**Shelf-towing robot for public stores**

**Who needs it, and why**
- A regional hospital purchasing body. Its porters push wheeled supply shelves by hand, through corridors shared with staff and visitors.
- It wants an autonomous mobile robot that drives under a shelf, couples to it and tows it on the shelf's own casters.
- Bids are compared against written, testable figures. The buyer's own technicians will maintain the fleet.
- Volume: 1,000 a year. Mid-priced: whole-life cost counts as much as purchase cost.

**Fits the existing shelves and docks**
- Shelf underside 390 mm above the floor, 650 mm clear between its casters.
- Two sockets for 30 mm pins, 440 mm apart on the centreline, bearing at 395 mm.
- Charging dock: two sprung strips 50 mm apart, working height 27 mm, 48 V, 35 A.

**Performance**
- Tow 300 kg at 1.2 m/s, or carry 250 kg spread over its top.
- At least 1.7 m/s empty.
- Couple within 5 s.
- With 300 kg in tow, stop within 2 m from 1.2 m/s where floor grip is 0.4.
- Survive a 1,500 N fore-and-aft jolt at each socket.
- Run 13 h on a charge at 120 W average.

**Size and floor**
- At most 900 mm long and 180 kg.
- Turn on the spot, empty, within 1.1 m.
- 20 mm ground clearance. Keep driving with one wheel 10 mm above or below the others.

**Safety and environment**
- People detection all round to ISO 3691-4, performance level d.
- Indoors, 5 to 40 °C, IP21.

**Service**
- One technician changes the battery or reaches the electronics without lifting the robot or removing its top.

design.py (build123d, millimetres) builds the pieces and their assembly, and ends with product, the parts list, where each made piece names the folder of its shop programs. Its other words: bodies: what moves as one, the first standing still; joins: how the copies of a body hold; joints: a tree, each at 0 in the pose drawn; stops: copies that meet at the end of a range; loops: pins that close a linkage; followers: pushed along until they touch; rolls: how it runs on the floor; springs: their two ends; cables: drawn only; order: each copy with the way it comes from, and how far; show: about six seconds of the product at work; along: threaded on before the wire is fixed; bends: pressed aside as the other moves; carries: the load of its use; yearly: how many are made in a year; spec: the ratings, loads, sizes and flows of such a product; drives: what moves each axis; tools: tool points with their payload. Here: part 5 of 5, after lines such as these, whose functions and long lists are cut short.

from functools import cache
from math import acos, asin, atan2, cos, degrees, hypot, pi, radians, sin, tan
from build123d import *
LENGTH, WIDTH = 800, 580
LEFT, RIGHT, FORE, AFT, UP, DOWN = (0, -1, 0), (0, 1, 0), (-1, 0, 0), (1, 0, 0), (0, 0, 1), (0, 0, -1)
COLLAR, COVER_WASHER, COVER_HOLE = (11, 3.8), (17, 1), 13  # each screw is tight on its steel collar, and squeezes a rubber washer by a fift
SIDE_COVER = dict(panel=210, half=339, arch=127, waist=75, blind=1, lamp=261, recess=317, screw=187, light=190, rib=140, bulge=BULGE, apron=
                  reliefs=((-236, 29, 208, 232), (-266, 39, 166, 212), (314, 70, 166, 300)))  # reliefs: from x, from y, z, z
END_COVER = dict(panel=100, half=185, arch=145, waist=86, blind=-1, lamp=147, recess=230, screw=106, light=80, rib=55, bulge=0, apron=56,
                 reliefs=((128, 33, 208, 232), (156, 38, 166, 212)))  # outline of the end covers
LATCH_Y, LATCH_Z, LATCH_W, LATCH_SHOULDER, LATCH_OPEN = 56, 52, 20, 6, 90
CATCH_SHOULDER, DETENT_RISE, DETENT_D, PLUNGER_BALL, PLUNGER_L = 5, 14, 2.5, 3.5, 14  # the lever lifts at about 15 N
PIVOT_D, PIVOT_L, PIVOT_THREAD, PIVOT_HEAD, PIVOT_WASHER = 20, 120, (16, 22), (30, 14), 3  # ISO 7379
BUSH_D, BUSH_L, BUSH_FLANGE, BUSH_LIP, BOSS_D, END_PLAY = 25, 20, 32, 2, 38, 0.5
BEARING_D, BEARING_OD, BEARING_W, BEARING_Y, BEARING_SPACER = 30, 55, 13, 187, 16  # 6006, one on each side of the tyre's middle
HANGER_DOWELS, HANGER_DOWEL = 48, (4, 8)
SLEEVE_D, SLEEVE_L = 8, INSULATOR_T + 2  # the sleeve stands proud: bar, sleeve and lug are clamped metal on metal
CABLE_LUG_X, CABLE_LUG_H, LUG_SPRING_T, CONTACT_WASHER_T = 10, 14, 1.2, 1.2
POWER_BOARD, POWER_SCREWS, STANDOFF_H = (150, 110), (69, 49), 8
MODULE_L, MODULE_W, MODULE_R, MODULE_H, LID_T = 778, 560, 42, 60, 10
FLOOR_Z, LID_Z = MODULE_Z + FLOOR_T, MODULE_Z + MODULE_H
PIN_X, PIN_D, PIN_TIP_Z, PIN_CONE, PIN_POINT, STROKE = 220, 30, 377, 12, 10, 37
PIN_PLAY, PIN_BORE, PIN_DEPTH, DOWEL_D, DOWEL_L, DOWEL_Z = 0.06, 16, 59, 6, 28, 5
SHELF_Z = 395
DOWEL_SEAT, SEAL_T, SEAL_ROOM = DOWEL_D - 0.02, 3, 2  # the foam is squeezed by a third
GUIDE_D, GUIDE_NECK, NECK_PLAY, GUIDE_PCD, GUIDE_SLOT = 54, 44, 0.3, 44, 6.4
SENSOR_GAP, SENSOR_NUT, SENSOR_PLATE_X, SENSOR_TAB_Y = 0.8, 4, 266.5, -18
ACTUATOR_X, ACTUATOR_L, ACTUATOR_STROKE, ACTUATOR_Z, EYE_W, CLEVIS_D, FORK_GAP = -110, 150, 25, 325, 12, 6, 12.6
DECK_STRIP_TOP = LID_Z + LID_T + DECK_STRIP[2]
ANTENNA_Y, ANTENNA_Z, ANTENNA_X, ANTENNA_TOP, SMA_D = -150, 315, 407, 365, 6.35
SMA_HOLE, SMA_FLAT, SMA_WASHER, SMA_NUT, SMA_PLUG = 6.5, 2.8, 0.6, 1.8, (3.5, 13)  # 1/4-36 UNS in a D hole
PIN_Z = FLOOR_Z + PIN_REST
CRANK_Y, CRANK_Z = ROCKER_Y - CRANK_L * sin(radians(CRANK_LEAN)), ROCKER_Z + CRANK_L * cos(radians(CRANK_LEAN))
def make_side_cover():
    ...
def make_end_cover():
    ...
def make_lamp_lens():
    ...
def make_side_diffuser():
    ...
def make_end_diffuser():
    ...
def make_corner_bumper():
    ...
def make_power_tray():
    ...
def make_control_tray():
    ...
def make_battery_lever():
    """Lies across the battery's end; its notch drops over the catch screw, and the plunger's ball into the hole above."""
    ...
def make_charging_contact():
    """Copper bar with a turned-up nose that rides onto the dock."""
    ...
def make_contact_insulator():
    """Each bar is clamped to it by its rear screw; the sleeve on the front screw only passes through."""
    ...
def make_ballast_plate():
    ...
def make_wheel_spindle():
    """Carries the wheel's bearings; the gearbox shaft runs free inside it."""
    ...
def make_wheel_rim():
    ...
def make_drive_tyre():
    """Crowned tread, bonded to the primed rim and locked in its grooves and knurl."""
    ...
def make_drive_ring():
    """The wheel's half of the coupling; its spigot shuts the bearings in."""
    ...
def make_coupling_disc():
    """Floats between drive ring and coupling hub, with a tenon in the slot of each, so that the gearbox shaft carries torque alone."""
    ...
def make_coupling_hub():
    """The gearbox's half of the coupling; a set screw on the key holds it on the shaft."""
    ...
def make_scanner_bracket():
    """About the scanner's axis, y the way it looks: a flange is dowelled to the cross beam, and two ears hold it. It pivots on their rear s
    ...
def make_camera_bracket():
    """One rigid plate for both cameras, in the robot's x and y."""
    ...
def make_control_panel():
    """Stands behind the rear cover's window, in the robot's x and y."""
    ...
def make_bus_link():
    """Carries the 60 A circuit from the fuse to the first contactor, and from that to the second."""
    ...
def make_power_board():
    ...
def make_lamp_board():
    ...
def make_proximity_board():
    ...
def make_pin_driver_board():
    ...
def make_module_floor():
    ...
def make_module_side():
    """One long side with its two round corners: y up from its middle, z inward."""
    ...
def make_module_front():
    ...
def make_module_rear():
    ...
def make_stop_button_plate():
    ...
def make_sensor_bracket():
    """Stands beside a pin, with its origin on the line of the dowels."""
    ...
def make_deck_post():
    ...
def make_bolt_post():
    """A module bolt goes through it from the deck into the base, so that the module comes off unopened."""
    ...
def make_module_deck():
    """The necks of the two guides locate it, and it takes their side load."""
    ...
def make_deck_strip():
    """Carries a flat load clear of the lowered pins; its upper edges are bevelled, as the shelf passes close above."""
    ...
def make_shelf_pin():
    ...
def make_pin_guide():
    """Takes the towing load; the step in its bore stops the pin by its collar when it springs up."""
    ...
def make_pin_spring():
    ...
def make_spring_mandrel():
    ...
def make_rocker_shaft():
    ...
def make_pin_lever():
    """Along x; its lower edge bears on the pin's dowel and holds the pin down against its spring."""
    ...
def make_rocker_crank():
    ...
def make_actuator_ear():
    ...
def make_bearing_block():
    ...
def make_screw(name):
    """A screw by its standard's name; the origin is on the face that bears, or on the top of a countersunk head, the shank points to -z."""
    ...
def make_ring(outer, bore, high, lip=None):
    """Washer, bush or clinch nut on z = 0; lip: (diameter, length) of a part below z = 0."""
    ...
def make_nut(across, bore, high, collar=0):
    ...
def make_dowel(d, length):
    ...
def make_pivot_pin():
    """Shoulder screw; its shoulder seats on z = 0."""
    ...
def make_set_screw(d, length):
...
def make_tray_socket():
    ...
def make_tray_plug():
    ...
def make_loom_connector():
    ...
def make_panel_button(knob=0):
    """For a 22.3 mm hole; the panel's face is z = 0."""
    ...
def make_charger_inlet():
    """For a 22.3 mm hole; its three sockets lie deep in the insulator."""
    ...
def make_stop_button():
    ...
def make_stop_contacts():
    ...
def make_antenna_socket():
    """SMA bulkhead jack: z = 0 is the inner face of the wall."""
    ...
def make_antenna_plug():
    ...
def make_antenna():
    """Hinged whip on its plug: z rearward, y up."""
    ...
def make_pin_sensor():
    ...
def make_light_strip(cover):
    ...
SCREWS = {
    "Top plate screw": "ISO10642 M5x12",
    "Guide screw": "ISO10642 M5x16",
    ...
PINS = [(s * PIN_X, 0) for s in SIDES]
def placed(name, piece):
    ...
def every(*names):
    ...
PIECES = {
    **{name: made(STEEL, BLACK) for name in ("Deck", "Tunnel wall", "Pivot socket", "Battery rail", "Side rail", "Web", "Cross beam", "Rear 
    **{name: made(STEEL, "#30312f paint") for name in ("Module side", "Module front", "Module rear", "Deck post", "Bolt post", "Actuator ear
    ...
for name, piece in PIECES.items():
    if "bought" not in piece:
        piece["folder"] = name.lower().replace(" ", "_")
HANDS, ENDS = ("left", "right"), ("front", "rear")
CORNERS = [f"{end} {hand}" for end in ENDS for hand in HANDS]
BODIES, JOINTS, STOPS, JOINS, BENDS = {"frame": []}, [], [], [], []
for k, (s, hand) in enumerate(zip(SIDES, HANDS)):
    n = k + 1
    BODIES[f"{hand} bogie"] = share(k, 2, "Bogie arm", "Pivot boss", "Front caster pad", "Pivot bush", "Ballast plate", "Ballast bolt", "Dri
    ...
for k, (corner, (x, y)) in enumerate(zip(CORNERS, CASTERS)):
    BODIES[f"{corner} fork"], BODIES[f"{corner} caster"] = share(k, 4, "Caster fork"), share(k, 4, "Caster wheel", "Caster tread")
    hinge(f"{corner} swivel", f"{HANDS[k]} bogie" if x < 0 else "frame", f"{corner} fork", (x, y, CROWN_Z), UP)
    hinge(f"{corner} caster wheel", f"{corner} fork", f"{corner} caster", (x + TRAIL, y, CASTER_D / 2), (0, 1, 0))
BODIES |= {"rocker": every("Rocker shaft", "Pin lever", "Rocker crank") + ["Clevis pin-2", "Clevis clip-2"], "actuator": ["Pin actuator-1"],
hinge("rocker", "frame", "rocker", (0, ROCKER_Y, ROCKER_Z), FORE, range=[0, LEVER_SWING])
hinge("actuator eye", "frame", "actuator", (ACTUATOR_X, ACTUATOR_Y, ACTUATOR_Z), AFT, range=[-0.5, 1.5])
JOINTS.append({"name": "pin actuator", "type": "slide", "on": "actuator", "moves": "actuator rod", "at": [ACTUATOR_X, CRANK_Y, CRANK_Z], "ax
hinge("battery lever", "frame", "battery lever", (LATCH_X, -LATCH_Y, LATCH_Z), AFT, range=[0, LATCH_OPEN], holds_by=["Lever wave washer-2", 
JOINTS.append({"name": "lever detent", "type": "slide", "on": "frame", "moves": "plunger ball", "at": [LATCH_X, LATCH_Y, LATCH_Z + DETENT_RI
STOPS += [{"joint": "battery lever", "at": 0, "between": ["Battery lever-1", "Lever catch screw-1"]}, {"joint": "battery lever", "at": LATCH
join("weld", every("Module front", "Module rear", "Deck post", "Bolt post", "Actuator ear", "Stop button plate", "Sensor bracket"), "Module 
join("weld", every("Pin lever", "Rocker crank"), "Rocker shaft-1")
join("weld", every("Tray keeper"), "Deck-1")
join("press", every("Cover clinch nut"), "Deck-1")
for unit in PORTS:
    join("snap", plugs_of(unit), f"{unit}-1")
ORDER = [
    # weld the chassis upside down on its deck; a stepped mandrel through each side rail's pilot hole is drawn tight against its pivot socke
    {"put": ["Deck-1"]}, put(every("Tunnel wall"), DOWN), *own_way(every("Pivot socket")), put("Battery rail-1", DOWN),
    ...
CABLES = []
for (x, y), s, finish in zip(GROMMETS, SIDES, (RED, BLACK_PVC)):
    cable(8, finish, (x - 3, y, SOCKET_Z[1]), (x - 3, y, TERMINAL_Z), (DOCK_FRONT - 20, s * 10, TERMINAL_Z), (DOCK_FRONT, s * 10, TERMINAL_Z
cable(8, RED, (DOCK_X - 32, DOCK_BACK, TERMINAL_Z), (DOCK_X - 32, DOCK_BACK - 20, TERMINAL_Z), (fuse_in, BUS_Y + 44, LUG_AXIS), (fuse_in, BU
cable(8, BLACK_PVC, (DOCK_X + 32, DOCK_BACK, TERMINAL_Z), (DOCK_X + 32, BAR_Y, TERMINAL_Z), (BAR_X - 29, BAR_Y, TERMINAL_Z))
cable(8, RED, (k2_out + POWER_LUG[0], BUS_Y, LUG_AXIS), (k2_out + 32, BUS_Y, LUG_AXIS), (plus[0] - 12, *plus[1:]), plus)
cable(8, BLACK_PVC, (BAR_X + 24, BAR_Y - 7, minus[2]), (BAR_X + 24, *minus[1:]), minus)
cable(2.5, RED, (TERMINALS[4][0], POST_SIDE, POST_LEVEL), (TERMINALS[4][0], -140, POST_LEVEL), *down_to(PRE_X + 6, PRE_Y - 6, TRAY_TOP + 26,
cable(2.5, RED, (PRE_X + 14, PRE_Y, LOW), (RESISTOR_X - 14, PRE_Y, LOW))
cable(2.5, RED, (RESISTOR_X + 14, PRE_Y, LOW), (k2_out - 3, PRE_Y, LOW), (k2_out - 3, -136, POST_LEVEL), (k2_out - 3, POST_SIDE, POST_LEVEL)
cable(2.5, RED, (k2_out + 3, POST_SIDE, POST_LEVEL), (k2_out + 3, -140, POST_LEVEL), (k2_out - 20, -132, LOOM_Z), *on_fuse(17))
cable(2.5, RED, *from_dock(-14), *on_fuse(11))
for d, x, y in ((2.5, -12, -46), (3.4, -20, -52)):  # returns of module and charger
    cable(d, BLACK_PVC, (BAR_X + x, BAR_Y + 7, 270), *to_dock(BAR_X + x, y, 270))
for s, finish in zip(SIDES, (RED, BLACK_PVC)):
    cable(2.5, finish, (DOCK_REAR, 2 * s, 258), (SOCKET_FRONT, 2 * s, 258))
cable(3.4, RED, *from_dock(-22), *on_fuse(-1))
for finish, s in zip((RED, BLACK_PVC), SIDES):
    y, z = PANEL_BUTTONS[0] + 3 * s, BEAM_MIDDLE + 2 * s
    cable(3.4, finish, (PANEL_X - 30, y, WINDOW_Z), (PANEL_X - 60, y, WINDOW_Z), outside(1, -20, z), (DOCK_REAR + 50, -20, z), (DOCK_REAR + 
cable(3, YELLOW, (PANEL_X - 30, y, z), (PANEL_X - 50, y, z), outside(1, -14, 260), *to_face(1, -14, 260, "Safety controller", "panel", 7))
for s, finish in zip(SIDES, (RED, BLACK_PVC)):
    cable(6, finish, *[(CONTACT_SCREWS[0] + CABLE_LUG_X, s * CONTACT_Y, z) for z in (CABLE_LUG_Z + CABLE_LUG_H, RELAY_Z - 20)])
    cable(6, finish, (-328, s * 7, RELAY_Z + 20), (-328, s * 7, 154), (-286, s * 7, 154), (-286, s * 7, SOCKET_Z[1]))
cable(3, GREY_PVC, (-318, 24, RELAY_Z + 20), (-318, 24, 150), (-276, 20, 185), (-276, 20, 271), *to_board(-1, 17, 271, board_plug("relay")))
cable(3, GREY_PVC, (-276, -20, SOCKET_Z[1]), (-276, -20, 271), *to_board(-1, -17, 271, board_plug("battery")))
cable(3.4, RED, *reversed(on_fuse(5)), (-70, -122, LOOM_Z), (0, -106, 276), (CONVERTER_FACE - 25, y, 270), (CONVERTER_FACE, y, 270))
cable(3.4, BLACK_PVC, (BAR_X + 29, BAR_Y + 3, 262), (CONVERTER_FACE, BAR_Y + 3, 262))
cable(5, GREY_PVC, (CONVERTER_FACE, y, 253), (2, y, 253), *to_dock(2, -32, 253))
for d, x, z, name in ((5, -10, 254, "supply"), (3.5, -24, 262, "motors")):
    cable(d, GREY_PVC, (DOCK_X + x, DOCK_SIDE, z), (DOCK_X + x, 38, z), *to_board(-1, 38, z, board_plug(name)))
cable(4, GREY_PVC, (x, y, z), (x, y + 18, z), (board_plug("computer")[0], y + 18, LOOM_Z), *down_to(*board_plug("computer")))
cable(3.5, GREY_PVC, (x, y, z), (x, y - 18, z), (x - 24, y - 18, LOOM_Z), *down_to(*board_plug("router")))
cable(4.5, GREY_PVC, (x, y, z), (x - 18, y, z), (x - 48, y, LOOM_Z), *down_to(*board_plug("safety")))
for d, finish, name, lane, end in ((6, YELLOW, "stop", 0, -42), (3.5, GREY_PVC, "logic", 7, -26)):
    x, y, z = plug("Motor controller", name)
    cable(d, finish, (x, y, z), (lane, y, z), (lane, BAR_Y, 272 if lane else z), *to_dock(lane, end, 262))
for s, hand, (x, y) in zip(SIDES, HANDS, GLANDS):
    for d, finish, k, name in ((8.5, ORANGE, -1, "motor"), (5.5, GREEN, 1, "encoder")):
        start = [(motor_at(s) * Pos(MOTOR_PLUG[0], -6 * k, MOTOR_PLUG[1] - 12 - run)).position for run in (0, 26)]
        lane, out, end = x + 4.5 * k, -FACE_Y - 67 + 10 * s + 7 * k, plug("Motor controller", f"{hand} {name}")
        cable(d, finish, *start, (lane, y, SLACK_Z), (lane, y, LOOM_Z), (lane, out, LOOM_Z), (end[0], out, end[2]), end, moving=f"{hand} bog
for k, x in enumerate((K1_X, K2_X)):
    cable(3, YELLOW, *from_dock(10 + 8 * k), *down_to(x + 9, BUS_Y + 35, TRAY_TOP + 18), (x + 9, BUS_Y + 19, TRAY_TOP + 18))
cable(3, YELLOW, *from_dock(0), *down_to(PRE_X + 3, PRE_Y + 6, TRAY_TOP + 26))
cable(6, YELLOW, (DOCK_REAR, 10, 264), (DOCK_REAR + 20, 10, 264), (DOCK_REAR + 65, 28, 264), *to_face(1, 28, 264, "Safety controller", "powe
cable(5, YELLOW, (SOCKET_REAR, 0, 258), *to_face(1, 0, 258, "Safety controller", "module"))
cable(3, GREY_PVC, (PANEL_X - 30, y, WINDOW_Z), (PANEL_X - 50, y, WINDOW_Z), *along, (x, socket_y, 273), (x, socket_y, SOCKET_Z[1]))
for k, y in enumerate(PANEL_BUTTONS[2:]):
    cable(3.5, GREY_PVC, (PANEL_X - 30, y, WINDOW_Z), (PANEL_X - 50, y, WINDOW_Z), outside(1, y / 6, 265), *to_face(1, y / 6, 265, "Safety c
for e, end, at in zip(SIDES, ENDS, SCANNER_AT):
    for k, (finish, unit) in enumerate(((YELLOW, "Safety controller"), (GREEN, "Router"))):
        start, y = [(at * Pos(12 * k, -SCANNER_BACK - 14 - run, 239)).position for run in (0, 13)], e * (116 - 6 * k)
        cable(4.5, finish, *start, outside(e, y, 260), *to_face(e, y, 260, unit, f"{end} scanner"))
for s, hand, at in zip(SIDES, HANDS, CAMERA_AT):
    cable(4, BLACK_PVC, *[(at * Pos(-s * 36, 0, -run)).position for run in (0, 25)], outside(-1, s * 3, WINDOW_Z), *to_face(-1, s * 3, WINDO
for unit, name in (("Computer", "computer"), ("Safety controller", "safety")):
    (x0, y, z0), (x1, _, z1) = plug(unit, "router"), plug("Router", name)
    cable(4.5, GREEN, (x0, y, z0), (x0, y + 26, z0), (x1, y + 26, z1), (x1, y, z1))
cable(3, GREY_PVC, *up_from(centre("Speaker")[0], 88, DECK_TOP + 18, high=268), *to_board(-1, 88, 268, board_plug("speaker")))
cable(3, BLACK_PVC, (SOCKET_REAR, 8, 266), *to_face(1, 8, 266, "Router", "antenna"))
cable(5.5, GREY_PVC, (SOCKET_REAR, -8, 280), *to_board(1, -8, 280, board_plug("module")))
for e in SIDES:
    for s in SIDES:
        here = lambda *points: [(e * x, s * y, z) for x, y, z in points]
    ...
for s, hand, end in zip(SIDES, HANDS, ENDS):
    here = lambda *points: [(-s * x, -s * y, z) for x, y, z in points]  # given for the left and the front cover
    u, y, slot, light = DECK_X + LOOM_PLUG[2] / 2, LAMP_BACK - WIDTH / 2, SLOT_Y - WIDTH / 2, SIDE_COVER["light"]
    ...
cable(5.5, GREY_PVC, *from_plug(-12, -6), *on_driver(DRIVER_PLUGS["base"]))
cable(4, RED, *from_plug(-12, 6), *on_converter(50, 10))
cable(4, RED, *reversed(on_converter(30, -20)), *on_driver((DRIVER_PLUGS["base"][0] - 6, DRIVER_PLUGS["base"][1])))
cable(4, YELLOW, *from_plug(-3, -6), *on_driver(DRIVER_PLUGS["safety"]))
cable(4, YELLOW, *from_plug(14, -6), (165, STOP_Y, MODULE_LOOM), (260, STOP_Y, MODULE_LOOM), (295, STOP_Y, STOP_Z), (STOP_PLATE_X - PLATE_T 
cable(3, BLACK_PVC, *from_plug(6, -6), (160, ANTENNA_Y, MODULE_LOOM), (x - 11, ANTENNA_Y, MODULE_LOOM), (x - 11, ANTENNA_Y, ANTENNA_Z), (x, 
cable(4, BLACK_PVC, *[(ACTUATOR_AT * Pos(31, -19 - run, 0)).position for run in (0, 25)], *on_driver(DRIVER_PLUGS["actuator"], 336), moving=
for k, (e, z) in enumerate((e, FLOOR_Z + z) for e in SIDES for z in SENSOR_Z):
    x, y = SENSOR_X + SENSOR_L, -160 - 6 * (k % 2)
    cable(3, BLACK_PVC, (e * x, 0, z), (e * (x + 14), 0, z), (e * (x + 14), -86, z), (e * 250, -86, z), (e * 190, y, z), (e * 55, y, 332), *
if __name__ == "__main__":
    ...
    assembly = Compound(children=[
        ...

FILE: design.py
        *placed("Pivot bush", make_ring(BUSH_FLANGE, PIVOT_D, BUSH_LIP, (BUSH_D + 0.04, BUSH_L - BUSH_LIP))),  # Pivot bush
        *placed("Pivot pin", make_pivot_pin()),  # Pivot pin
        *placed("Pivot washer", make_ring(37, 21, PIVOT_WASHER)),  # Pivot washer
        *placed("Ballast plate", make_ballast_plate()),  # Ballast plate
        *placed("Ballast bolt", make_screw(SCREWS["Ballast bolt"])),  # Ballast bolt
        *placed("Drive gearbox", make_drive_gearbox()),  # Drive gearbox
        *placed("Gearbox shaft", make_gearbox_shaft()),  # Gearbox shaft
        *placed("Drive motor", make_drive_motor()),  # Drive motor
        *placed("Drive brake", make_drive_brake()),  # Drive brake
        *placed("Drive encoder", make_drive_encoder()),  # Drive encoder
        *placed("Wheel spindle", make_wheel_spindle()),  # Wheel spindle
        *placed("Spindle screw", make_screw(SCREWS["Spindle screw"])),  # Spindle screw
        *placed("Wheel bearing inner ring", make_ring(38.2, BEARING_D, BEARING_W)),  # Wheel bearing inner ring
        *placed("Wheel bearing outer ring", make_bearing_outer()),  # Wheel bearing outer ring
        *placed("Bearing spacer", make_ring(36, BEARING_D + 0.1, BEARING_SPACER)),  # Bearing spacer
        *placed("Bearing lock nut", make_lock_nut()),  # Bearing lock nut
        *placed("Wheel rim", make_wheel_rim()),  # Wheel rim
        *placed("Drive tyre", make_drive_tyre()),  # Drive tyre
        *placed("Shaft key", make_key()),  # Shaft key
        *placed("Drive ring", make_drive_ring()),  # Drive ring
        *placed("Ring screw", make_screw(SCREWS["Ring screw"])),  # Ring screw
        *placed("Coupling disc", make_coupling_disc()),  # Coupling disc
        *placed("Coupling hub", make_coupling_hub()),  # Coupling hub
        *placed("Hub set screw", make_set_screw(6, 6)),  # Hub set screw
        *placed("Caster plate", make_caster_plate()),  # Caster plate
        *placed("Caster fork", make_caster_fork()),  # Caster fork
        *placed("Caster wheel", make_caster_wheel()),  # Caster wheel
        *placed("Caster tread", make_caster_tread()),  # Caster tread
        *placed("Caster screw, thread lock", make_screw(SCREWS["Caster screw, thread lock"])),  # Caster screw, thread lock
        *placed("Battery", make_battery()),  # Battery
        *placed("Battery socket", make_battery_socket()),  # Battery socket
        *placed("Socket contact", make_socket_contact()),  # Socket contact
        *placed("Socket screw", make_screw(SCREWS["Socket screw"])),  # Socket screw
        *placed("Battery lever", make_battery_lever()),  # Battery lever
        *placed("Lever shoulder screw", make_shoulder_screw(LATCH_SHOULDER)),  # Lever shoulder screw
        *placed("Lever catch screw", make_shoulder_screw(CATCH_SHOULDER)),  # Lever catch screw
        *placed("Ball plunger", make_ball_plunger()),  # Ball plunger
        *placed("Plunger ball", make_plunger_ball()),  # Plunger ball
        *placed("Lever wave washer", make_ring(16, 8.4, 0.5)),  # Lever wave washer
        *placed("Lever shim", make_ring(14, 8.1, 0.5)),  # Lever shim
        *placed("Lever stop screw", make_screw(SCREWS["Lever stop screw"])),  # Lever stop screw
        *placed("Contact insulator", make_contact_insulator()),  # Contact insulator
        *placed("Insulator screw", make_screw(SCREWS["Insulator screw"])),  # Insulator screw
        *placed("Charging contact", make_charging_contact()),  # Charging contact
        *placed("Contact screw", make_screw(SCREWS["Contact screw"])),  # Contact screw
        *placed("Contact sleeve", make_ring(SLEEVE_D, 5.3, SLEEVE_L)),  # Contact sleeve
        *placed("Cable lug", make_cable_lug()),  # Cable lug
        *placed("Lug spring washer", make_ring(11, 5.3, LUG_SPRING_T)),  # Lug spring washer
        *placed("Contact washer", make_ring(15, 5.3, CONTACT_WASHER_T)),  # Contact washer
        *placed("Contact nut", make_nut(8, 5, 4.7, 1.5)),  # Contact nut
        *placed("Charge relay", make_charge_relay()),  # Charge relay
        *placed("Relay screw", make_screw(SCREWS["Relay screw"])),  # Relay screw
        *placed("Power tray", make_power_tray()),  # Power tray
        *placed("Control tray", make_control_tray()),  # Control tray
        *placed("Tray screw", make_screw(SCREWS["Tray screw"])),  # Tray screw
        *placed("Tray plug", make_tray_plug()),  # Tray plug
        *placed("Tray socket", make_tray_socket()),  # Tray socket
        *placed("Computer", make_computer()),  # Computer
        *placed("Main fuse", make_main_fuse()),  # Main fuse
        *placed("Minus bar", make_minus_bar()),  # Minus bar
        *placed("Contactor", make_contactor()),  # Contactor
        *placed("Bus link", make_bus_link()),  # Bus link
        *placed("Power lug", make_power_lug()),  # Power lug
        *placed("Terminal washer", make_ring(11, 5.3, 0.5)),  # Terminal washer
        *placed("Terminal screw", make_screw(SCREWS["Terminal screw"])),  # Terminal screw
        *placed("Precharge relay", make_precharge_relay()),  # Precharge relay
        *placed("Precharge resistor", make_precharge_resistor()),  # Precharge resistor
        *placed("Motor controller", make_motor_controller()),  # Motor controller
        *placed("Converter", make_converter()),  # Converter
        *placed("Router", make_router()),  # Router
        *placed("Speaker", make_speaker()),  # Speaker
        *placed("Unit screw, thread lock", make_screw(SCREWS["Unit screw, thread lock"])),  # Unit screw, thread lock
        *placed("Safety controller", make_safety_controller()),  # Safety controller
        *placed("Ethernet plug", make_plug("Ethernet plug")),  # Ethernet plug
        *placed("USB plug", make_plug("USB plug")),  # USB plug
        *placed("Coaxial plug", make_plug("Coaxial plug")),  # Coaxial plug
        *placed("Signal plug", make_plug("Signal plug")),  # Signal plug
        *placed("Power plug", make_plug("Power plug")),  # Power plug
        *placed("Interface socket", make_interface_socket()),  # Interface socket
        *placed("Loom connector", make_loom_connector()),  # Loom connector
        *placed("Connector screw", make_screw(SCREWS["Connector screw"])),  # Connector screw
        *placed("Board spacer", make_spacer(5.5, 3, STANDOFF_H, 4.5, 6)),  # Board spacer
        *placed("Power board", make_power_board()),  # Power board
        *placed("Board screw", make_screw(SCREWS["Board screw"])),  # Board screw
        *placed("Scanner bracket", make_scanner_bracket()),  # Scanner bracket
        *placed("Safety laser scanner", make_scanner()),  # Safety laser scanner
        *placed("Scanner washer", make_ring(10, 5.3, 1)),  # Scanner washer
        *placed("Scanner screw", make_screw(SCREWS["Scanner screw"])),  # Scanner screw
        *placed("Hanger screw", make_screw(SCREWS["Hanger screw"])),  # Hanger screw
        *placed("Hanger dowel", make_dowel(*HANGER_DOWEL)),  # Hanger dowel
        *placed("Camera bracket", make_camera_bracket()),  # Camera bracket
        *placed("Depth camera", make_depth_camera()),  # Depth camera
        *placed("Camera screw, thread lock", make_screw(SCREWS["Camera screw, thread lock"])),  # Camera screw, thread lock
        *placed("Control panel", make_control_panel()),  # Control panel
        *placed("Bracket screw, thread lock", make_screw(SCREWS["Bracket screw, thread lock"])),  # Bracket screw, thread lock
        *placed("Panel button", make_panel_button()),  # Panel button
        *placed("Mode key switch", make_panel_button(4)),  # Mode key switch
        *placed("Brake release switch", make_panel_button()),  # Brake release switch
        *placed("Charger inlet", make_charger_inlet()),  # Charger inlet
        *placed("Button nut", make_nut(25, 22, 3)),  # Button nut
        *placed("Side cover", make_side_cover()),  # Side cover
        *placed("End cover", make_end_cover()),  # End cover
        *placed("Cover screw", make_cover_screw()),  # Cover screw
        *placed("Cover washer", make_ring(COVER_WASHER[0], COLLAR[0], COVER_WASHER[1])),  # Cover washer
        *placed("Lamp lens", make_lamp_lens()),  # Lamp lens
        *placed("Lamp board", make_lamp_board()),  # Lamp board
        *placed("Lamp screw", make_screw(SCREWS["Lamp screw"])),  # Lamp screw
        *placed("Side diffuser", make_side_diffuser()),  # Side diffuser
        *placed("End diffuser", make_end_diffuser()),  # End diffuser
        *placed("Side light strip", make_light_strip(SIDE_COVER)),  # Side light strip
        *placed("End light strip", make_light_strip(END_COVER)),  # End light strip
        *placed("Corner bumper", make_corner_bumper()),  # Corner bumper
        *placed("Bumper spring washer", make_ring(9, 4.3, 0.5)),  # Bumper spring washer
        *placed("Bumper screw", make_screw(SCREWS["Bumper screw"])),  # Bumper screw
        *placed("Proximity board", make_proximity_board()),  # Proximity board
        *placed("Proximity screw", make_screw(SCREWS["Proximity screw"])),  # Proximity screw
        *placed("Module floor", make_module_floor()),  # Module floor
        *placed("Module side", make_module_side()),  # Module side
        *placed("Module front", make_module_front()),  # Module front
        *placed("Module rear", make_module_rear()),  # Module rear
        *placed("Deck post", make_deck_post()),  # Deck post
        *placed("Bolt post", make_bolt_post()),  # Bolt post
        *placed("Actuator ear", make_actuator_ear()),  # Actuator ear
        *placed("Stop button plate", make_stop_button_plate()),  # Stop button plate
        *placed("Sensor bracket", make_sensor_bracket()),  # Sensor bracket
        *placed("Module bolt", make_screw(SCREWS["Module bolt"])),  # Module bolt
        *placed("Interface plug", make_interface_plug()),  # Interface plug
        *placed("Plug screw", make_screw(SCREWS["Plug screw"])),  # Plug screw
        *placed("Pin converter", make_pin_converter()),  # Pin converter
        *placed("Converter screw", make_screw(SCREWS["Converter screw"])),  # Converter screw
        *placed("Module deck", make_module_deck()),  # Module deck
        *placed("Deck screw", make_screw(SCREWS["Deck screw"])),  # Deck screw
        *placed("Deck strip", make_deck_strip()),  # Deck strip
        *placed("Strip screw", make_screw(SCREWS["Strip screw"])),  # Strip screw
        *placed("Lifting plug", make_set_screw(8, 8)),  # Lifting plug
        *placed("Pin guide", make_pin_guide()),  # Pin guide
        *placed("Guide screw", make_screw(SCREWS["Guide screw"])),  # Guide screw
        *placed("Pin wiper", make_pin_wiper()),  # Pin wiper
        *placed("Guide seal", make_ring(GUIDE_D, GUIDE_NECK, SEAL_T)),  # Guide seal
        *placed("Shelf pin", make_shelf_pin()),  # Shelf pin
        *placed("Pin dowel", make_dowel(DOWEL_D, DOWEL_L)),  # Pin dowel
        *placed("Pin spring", make_pin_spring()),  # Pin spring
        *placed("Spring mandrel", make_spring_mandrel()),  # Spring mandrel
        *placed("Pin sensor", make_pin_sensor()),  # Pin sensor
        *placed("Sensor nut", make_nut(13, 8, SENSOR_NUT)),  # Sensor nut
        *placed("Rocker shaft", make_rocker_shaft()),  # Rocker shaft
        *placed("Pin lever", make_pin_lever()),  # Pin lever
        *placed("Rocker crank", make_rocker_crank()),  # Rocker crank
        *placed("Bearing block", make_bearing_block()),  # Bearing block
        *placed("Block washer", make_ring(9, 4.3, 0.8)),  # Block washer
        *placed("Block screw", make_screw(SCREWS["Block screw"])),  # Block screw
        *placed("Pin actuator", make_pin_actuator()),  # Pin actuator
        *placed("Actuator rod", make_actuator_rod()),  # Actuator rod
        *placed("Rod eye", make_rod_eye()),  # Rod eye
        *placed("Rod nut", make_nut(13, 8, SENSOR_NUT)),  # Rod nut
        *placed("Clevis pin", make_clevis_pin()),  # Clevis pin
        *placed("Clevis clip", make_e_clip()),  # Clevis clip
        *placed("Pin driver board", make_pin_driver_board()),  # Pin driver board
        *placed("Emergency stop button", make_stop_button()),  # Emergency stop button

        *placed("Stop contact block", make_stop_contacts()),  # Stop contact block
        *placed("Antenna socket", make_antenna_socket()),  # Antenna socket
        *placed("Antenna washer", make_ring(10, SMA_HOLE, SMA_WASHER)),  # Antenna washer
        *placed("Antenna nut", make_nut(8, SMA_D, SMA_NUT)),  # Antenna nut
        *placed("Antenna plug", make_antenna_plug()),  # Antenna plug
        *placed("Antenna", make_antenna()),  # Antenna
        *placed("Scanner base", make_scanner_base()),  # Scanner base
        *placed("Scanner window", make_scanner_hood()),  # Scanner window
    ])

product = {
    "name": "Autonomous mobile robot",
    "yearly": 1000,
    "pieces": PIECES,
    "bodies": BODIES,
    "joins": JOINS,
    "joints": JOINTS,
    "stops": STOPS,
    "bends": BENDS,
    "loops": [{"between": ["actuator rod", "rocker"], "at": [ACTUATOR_X, CRANK_Y, CRANK_Z], "axis": list(AFT)}],
    "followers": [{"joint": f"{end} pin lift", "between": [f"Pin dowel-{2 * k + 1}", f"Pin lever-{2 * k + 1}"], "toward": 1} for k, end in enumerate(ENDS)]
    + [{"joint": "lever detent", "between": ["Plunger ball-1", "Battery lever-1"], "toward": 1}],
    "springs": [{"copy": f"Pin spring-{k + 1}", "from": ["frame", [x, y, FLOOR_Z]], "to": [f"{ENDS[k]} pin", [x, y, PIN_Z + PIN_DEPTH]]} for k, (x, y) in enumerate(PINS)],
    "rolls": {"along": list(FORE), "wheels": [[f"{hand} drive wheel", f"Drive tyre-{k + 1}"] for k, hand in enumerate(HANDS)] + [[f"{corner} caster wheel", f"Caster tread-{k + 1}"] for k, corner in enumerate(CORNERS)]},
    "drives": [
        # 1.6 N m x 16 x 0.94; 3,000 rpm at the motor is 1.96 m/s
        *[{"joint": f"{hand} drive wheel", "by": [f"Drive gearbox-{k + 1}", f"Gearbox shaft-{k + 1}"], "rated": 24, "peak": 60, "speed": 1125, "brake": True} for k, hand in enumerate(HANDS)],
        {"joint": "pin actuator", "by": ["Pin actuator-1", "Actuator rod-1"], "rated": 800, "peak": 1200, "speed": 8, "brake": True},  # it has no brake: its screw locks itself
    ],
    "tools": [{"on": "Module deck-1", "at": [0, 0, LID_Z + LID_T], "payload_kg": 300}],  # the 300 kg stand on the shelf's own casters and are towed by the pins
    "carries": [{"on": every("Deck strip"), "newtons": 2450}],  # the 250 kg that the base may carry
    "cables": CABLES,
    "order": ORDER,
    "show": [
        {"move": {"roll": 500}, "seconds": 1.5},
        {"move": {"pin actuator": ACTUATOR_STROKE}, "light": True, "seconds": 1.3},
        {"move": {f"{corner} swivel": 180 for corner in CORNERS}, "seconds": 0.7},
        {"move": {"roll": 0}, "seconds": 1.5},
        {"move": {"pin actuator": 0}, "seconds": 1},
    ],
    "spec": {
        "size": [None, WIDTH, DECK_STRIP_TOP],
        "grams": 160000,
        "volts": 48, "watts": 120, "run_hours": 13, "ip": 21, "celsius": [5, 40],
        "loads": [{"on": f"Shelf pin-{k + 1}", "newtons": 1500, "way": list(way), "at": [x, y, SHELF_Z]} for k, (x, y) in enumerate(PINS) for way in (FORE, AFT)],  # a jolt from the shelf, at the height where it bears on the raised pin; towing and braking on the ramp give 180 N
        "work": [{"drive": "pin actuator", "by": "motor", "out": f"{end} pin lift", "travel": STROKE, "rated": 800} for end in ENDS],
    },
}
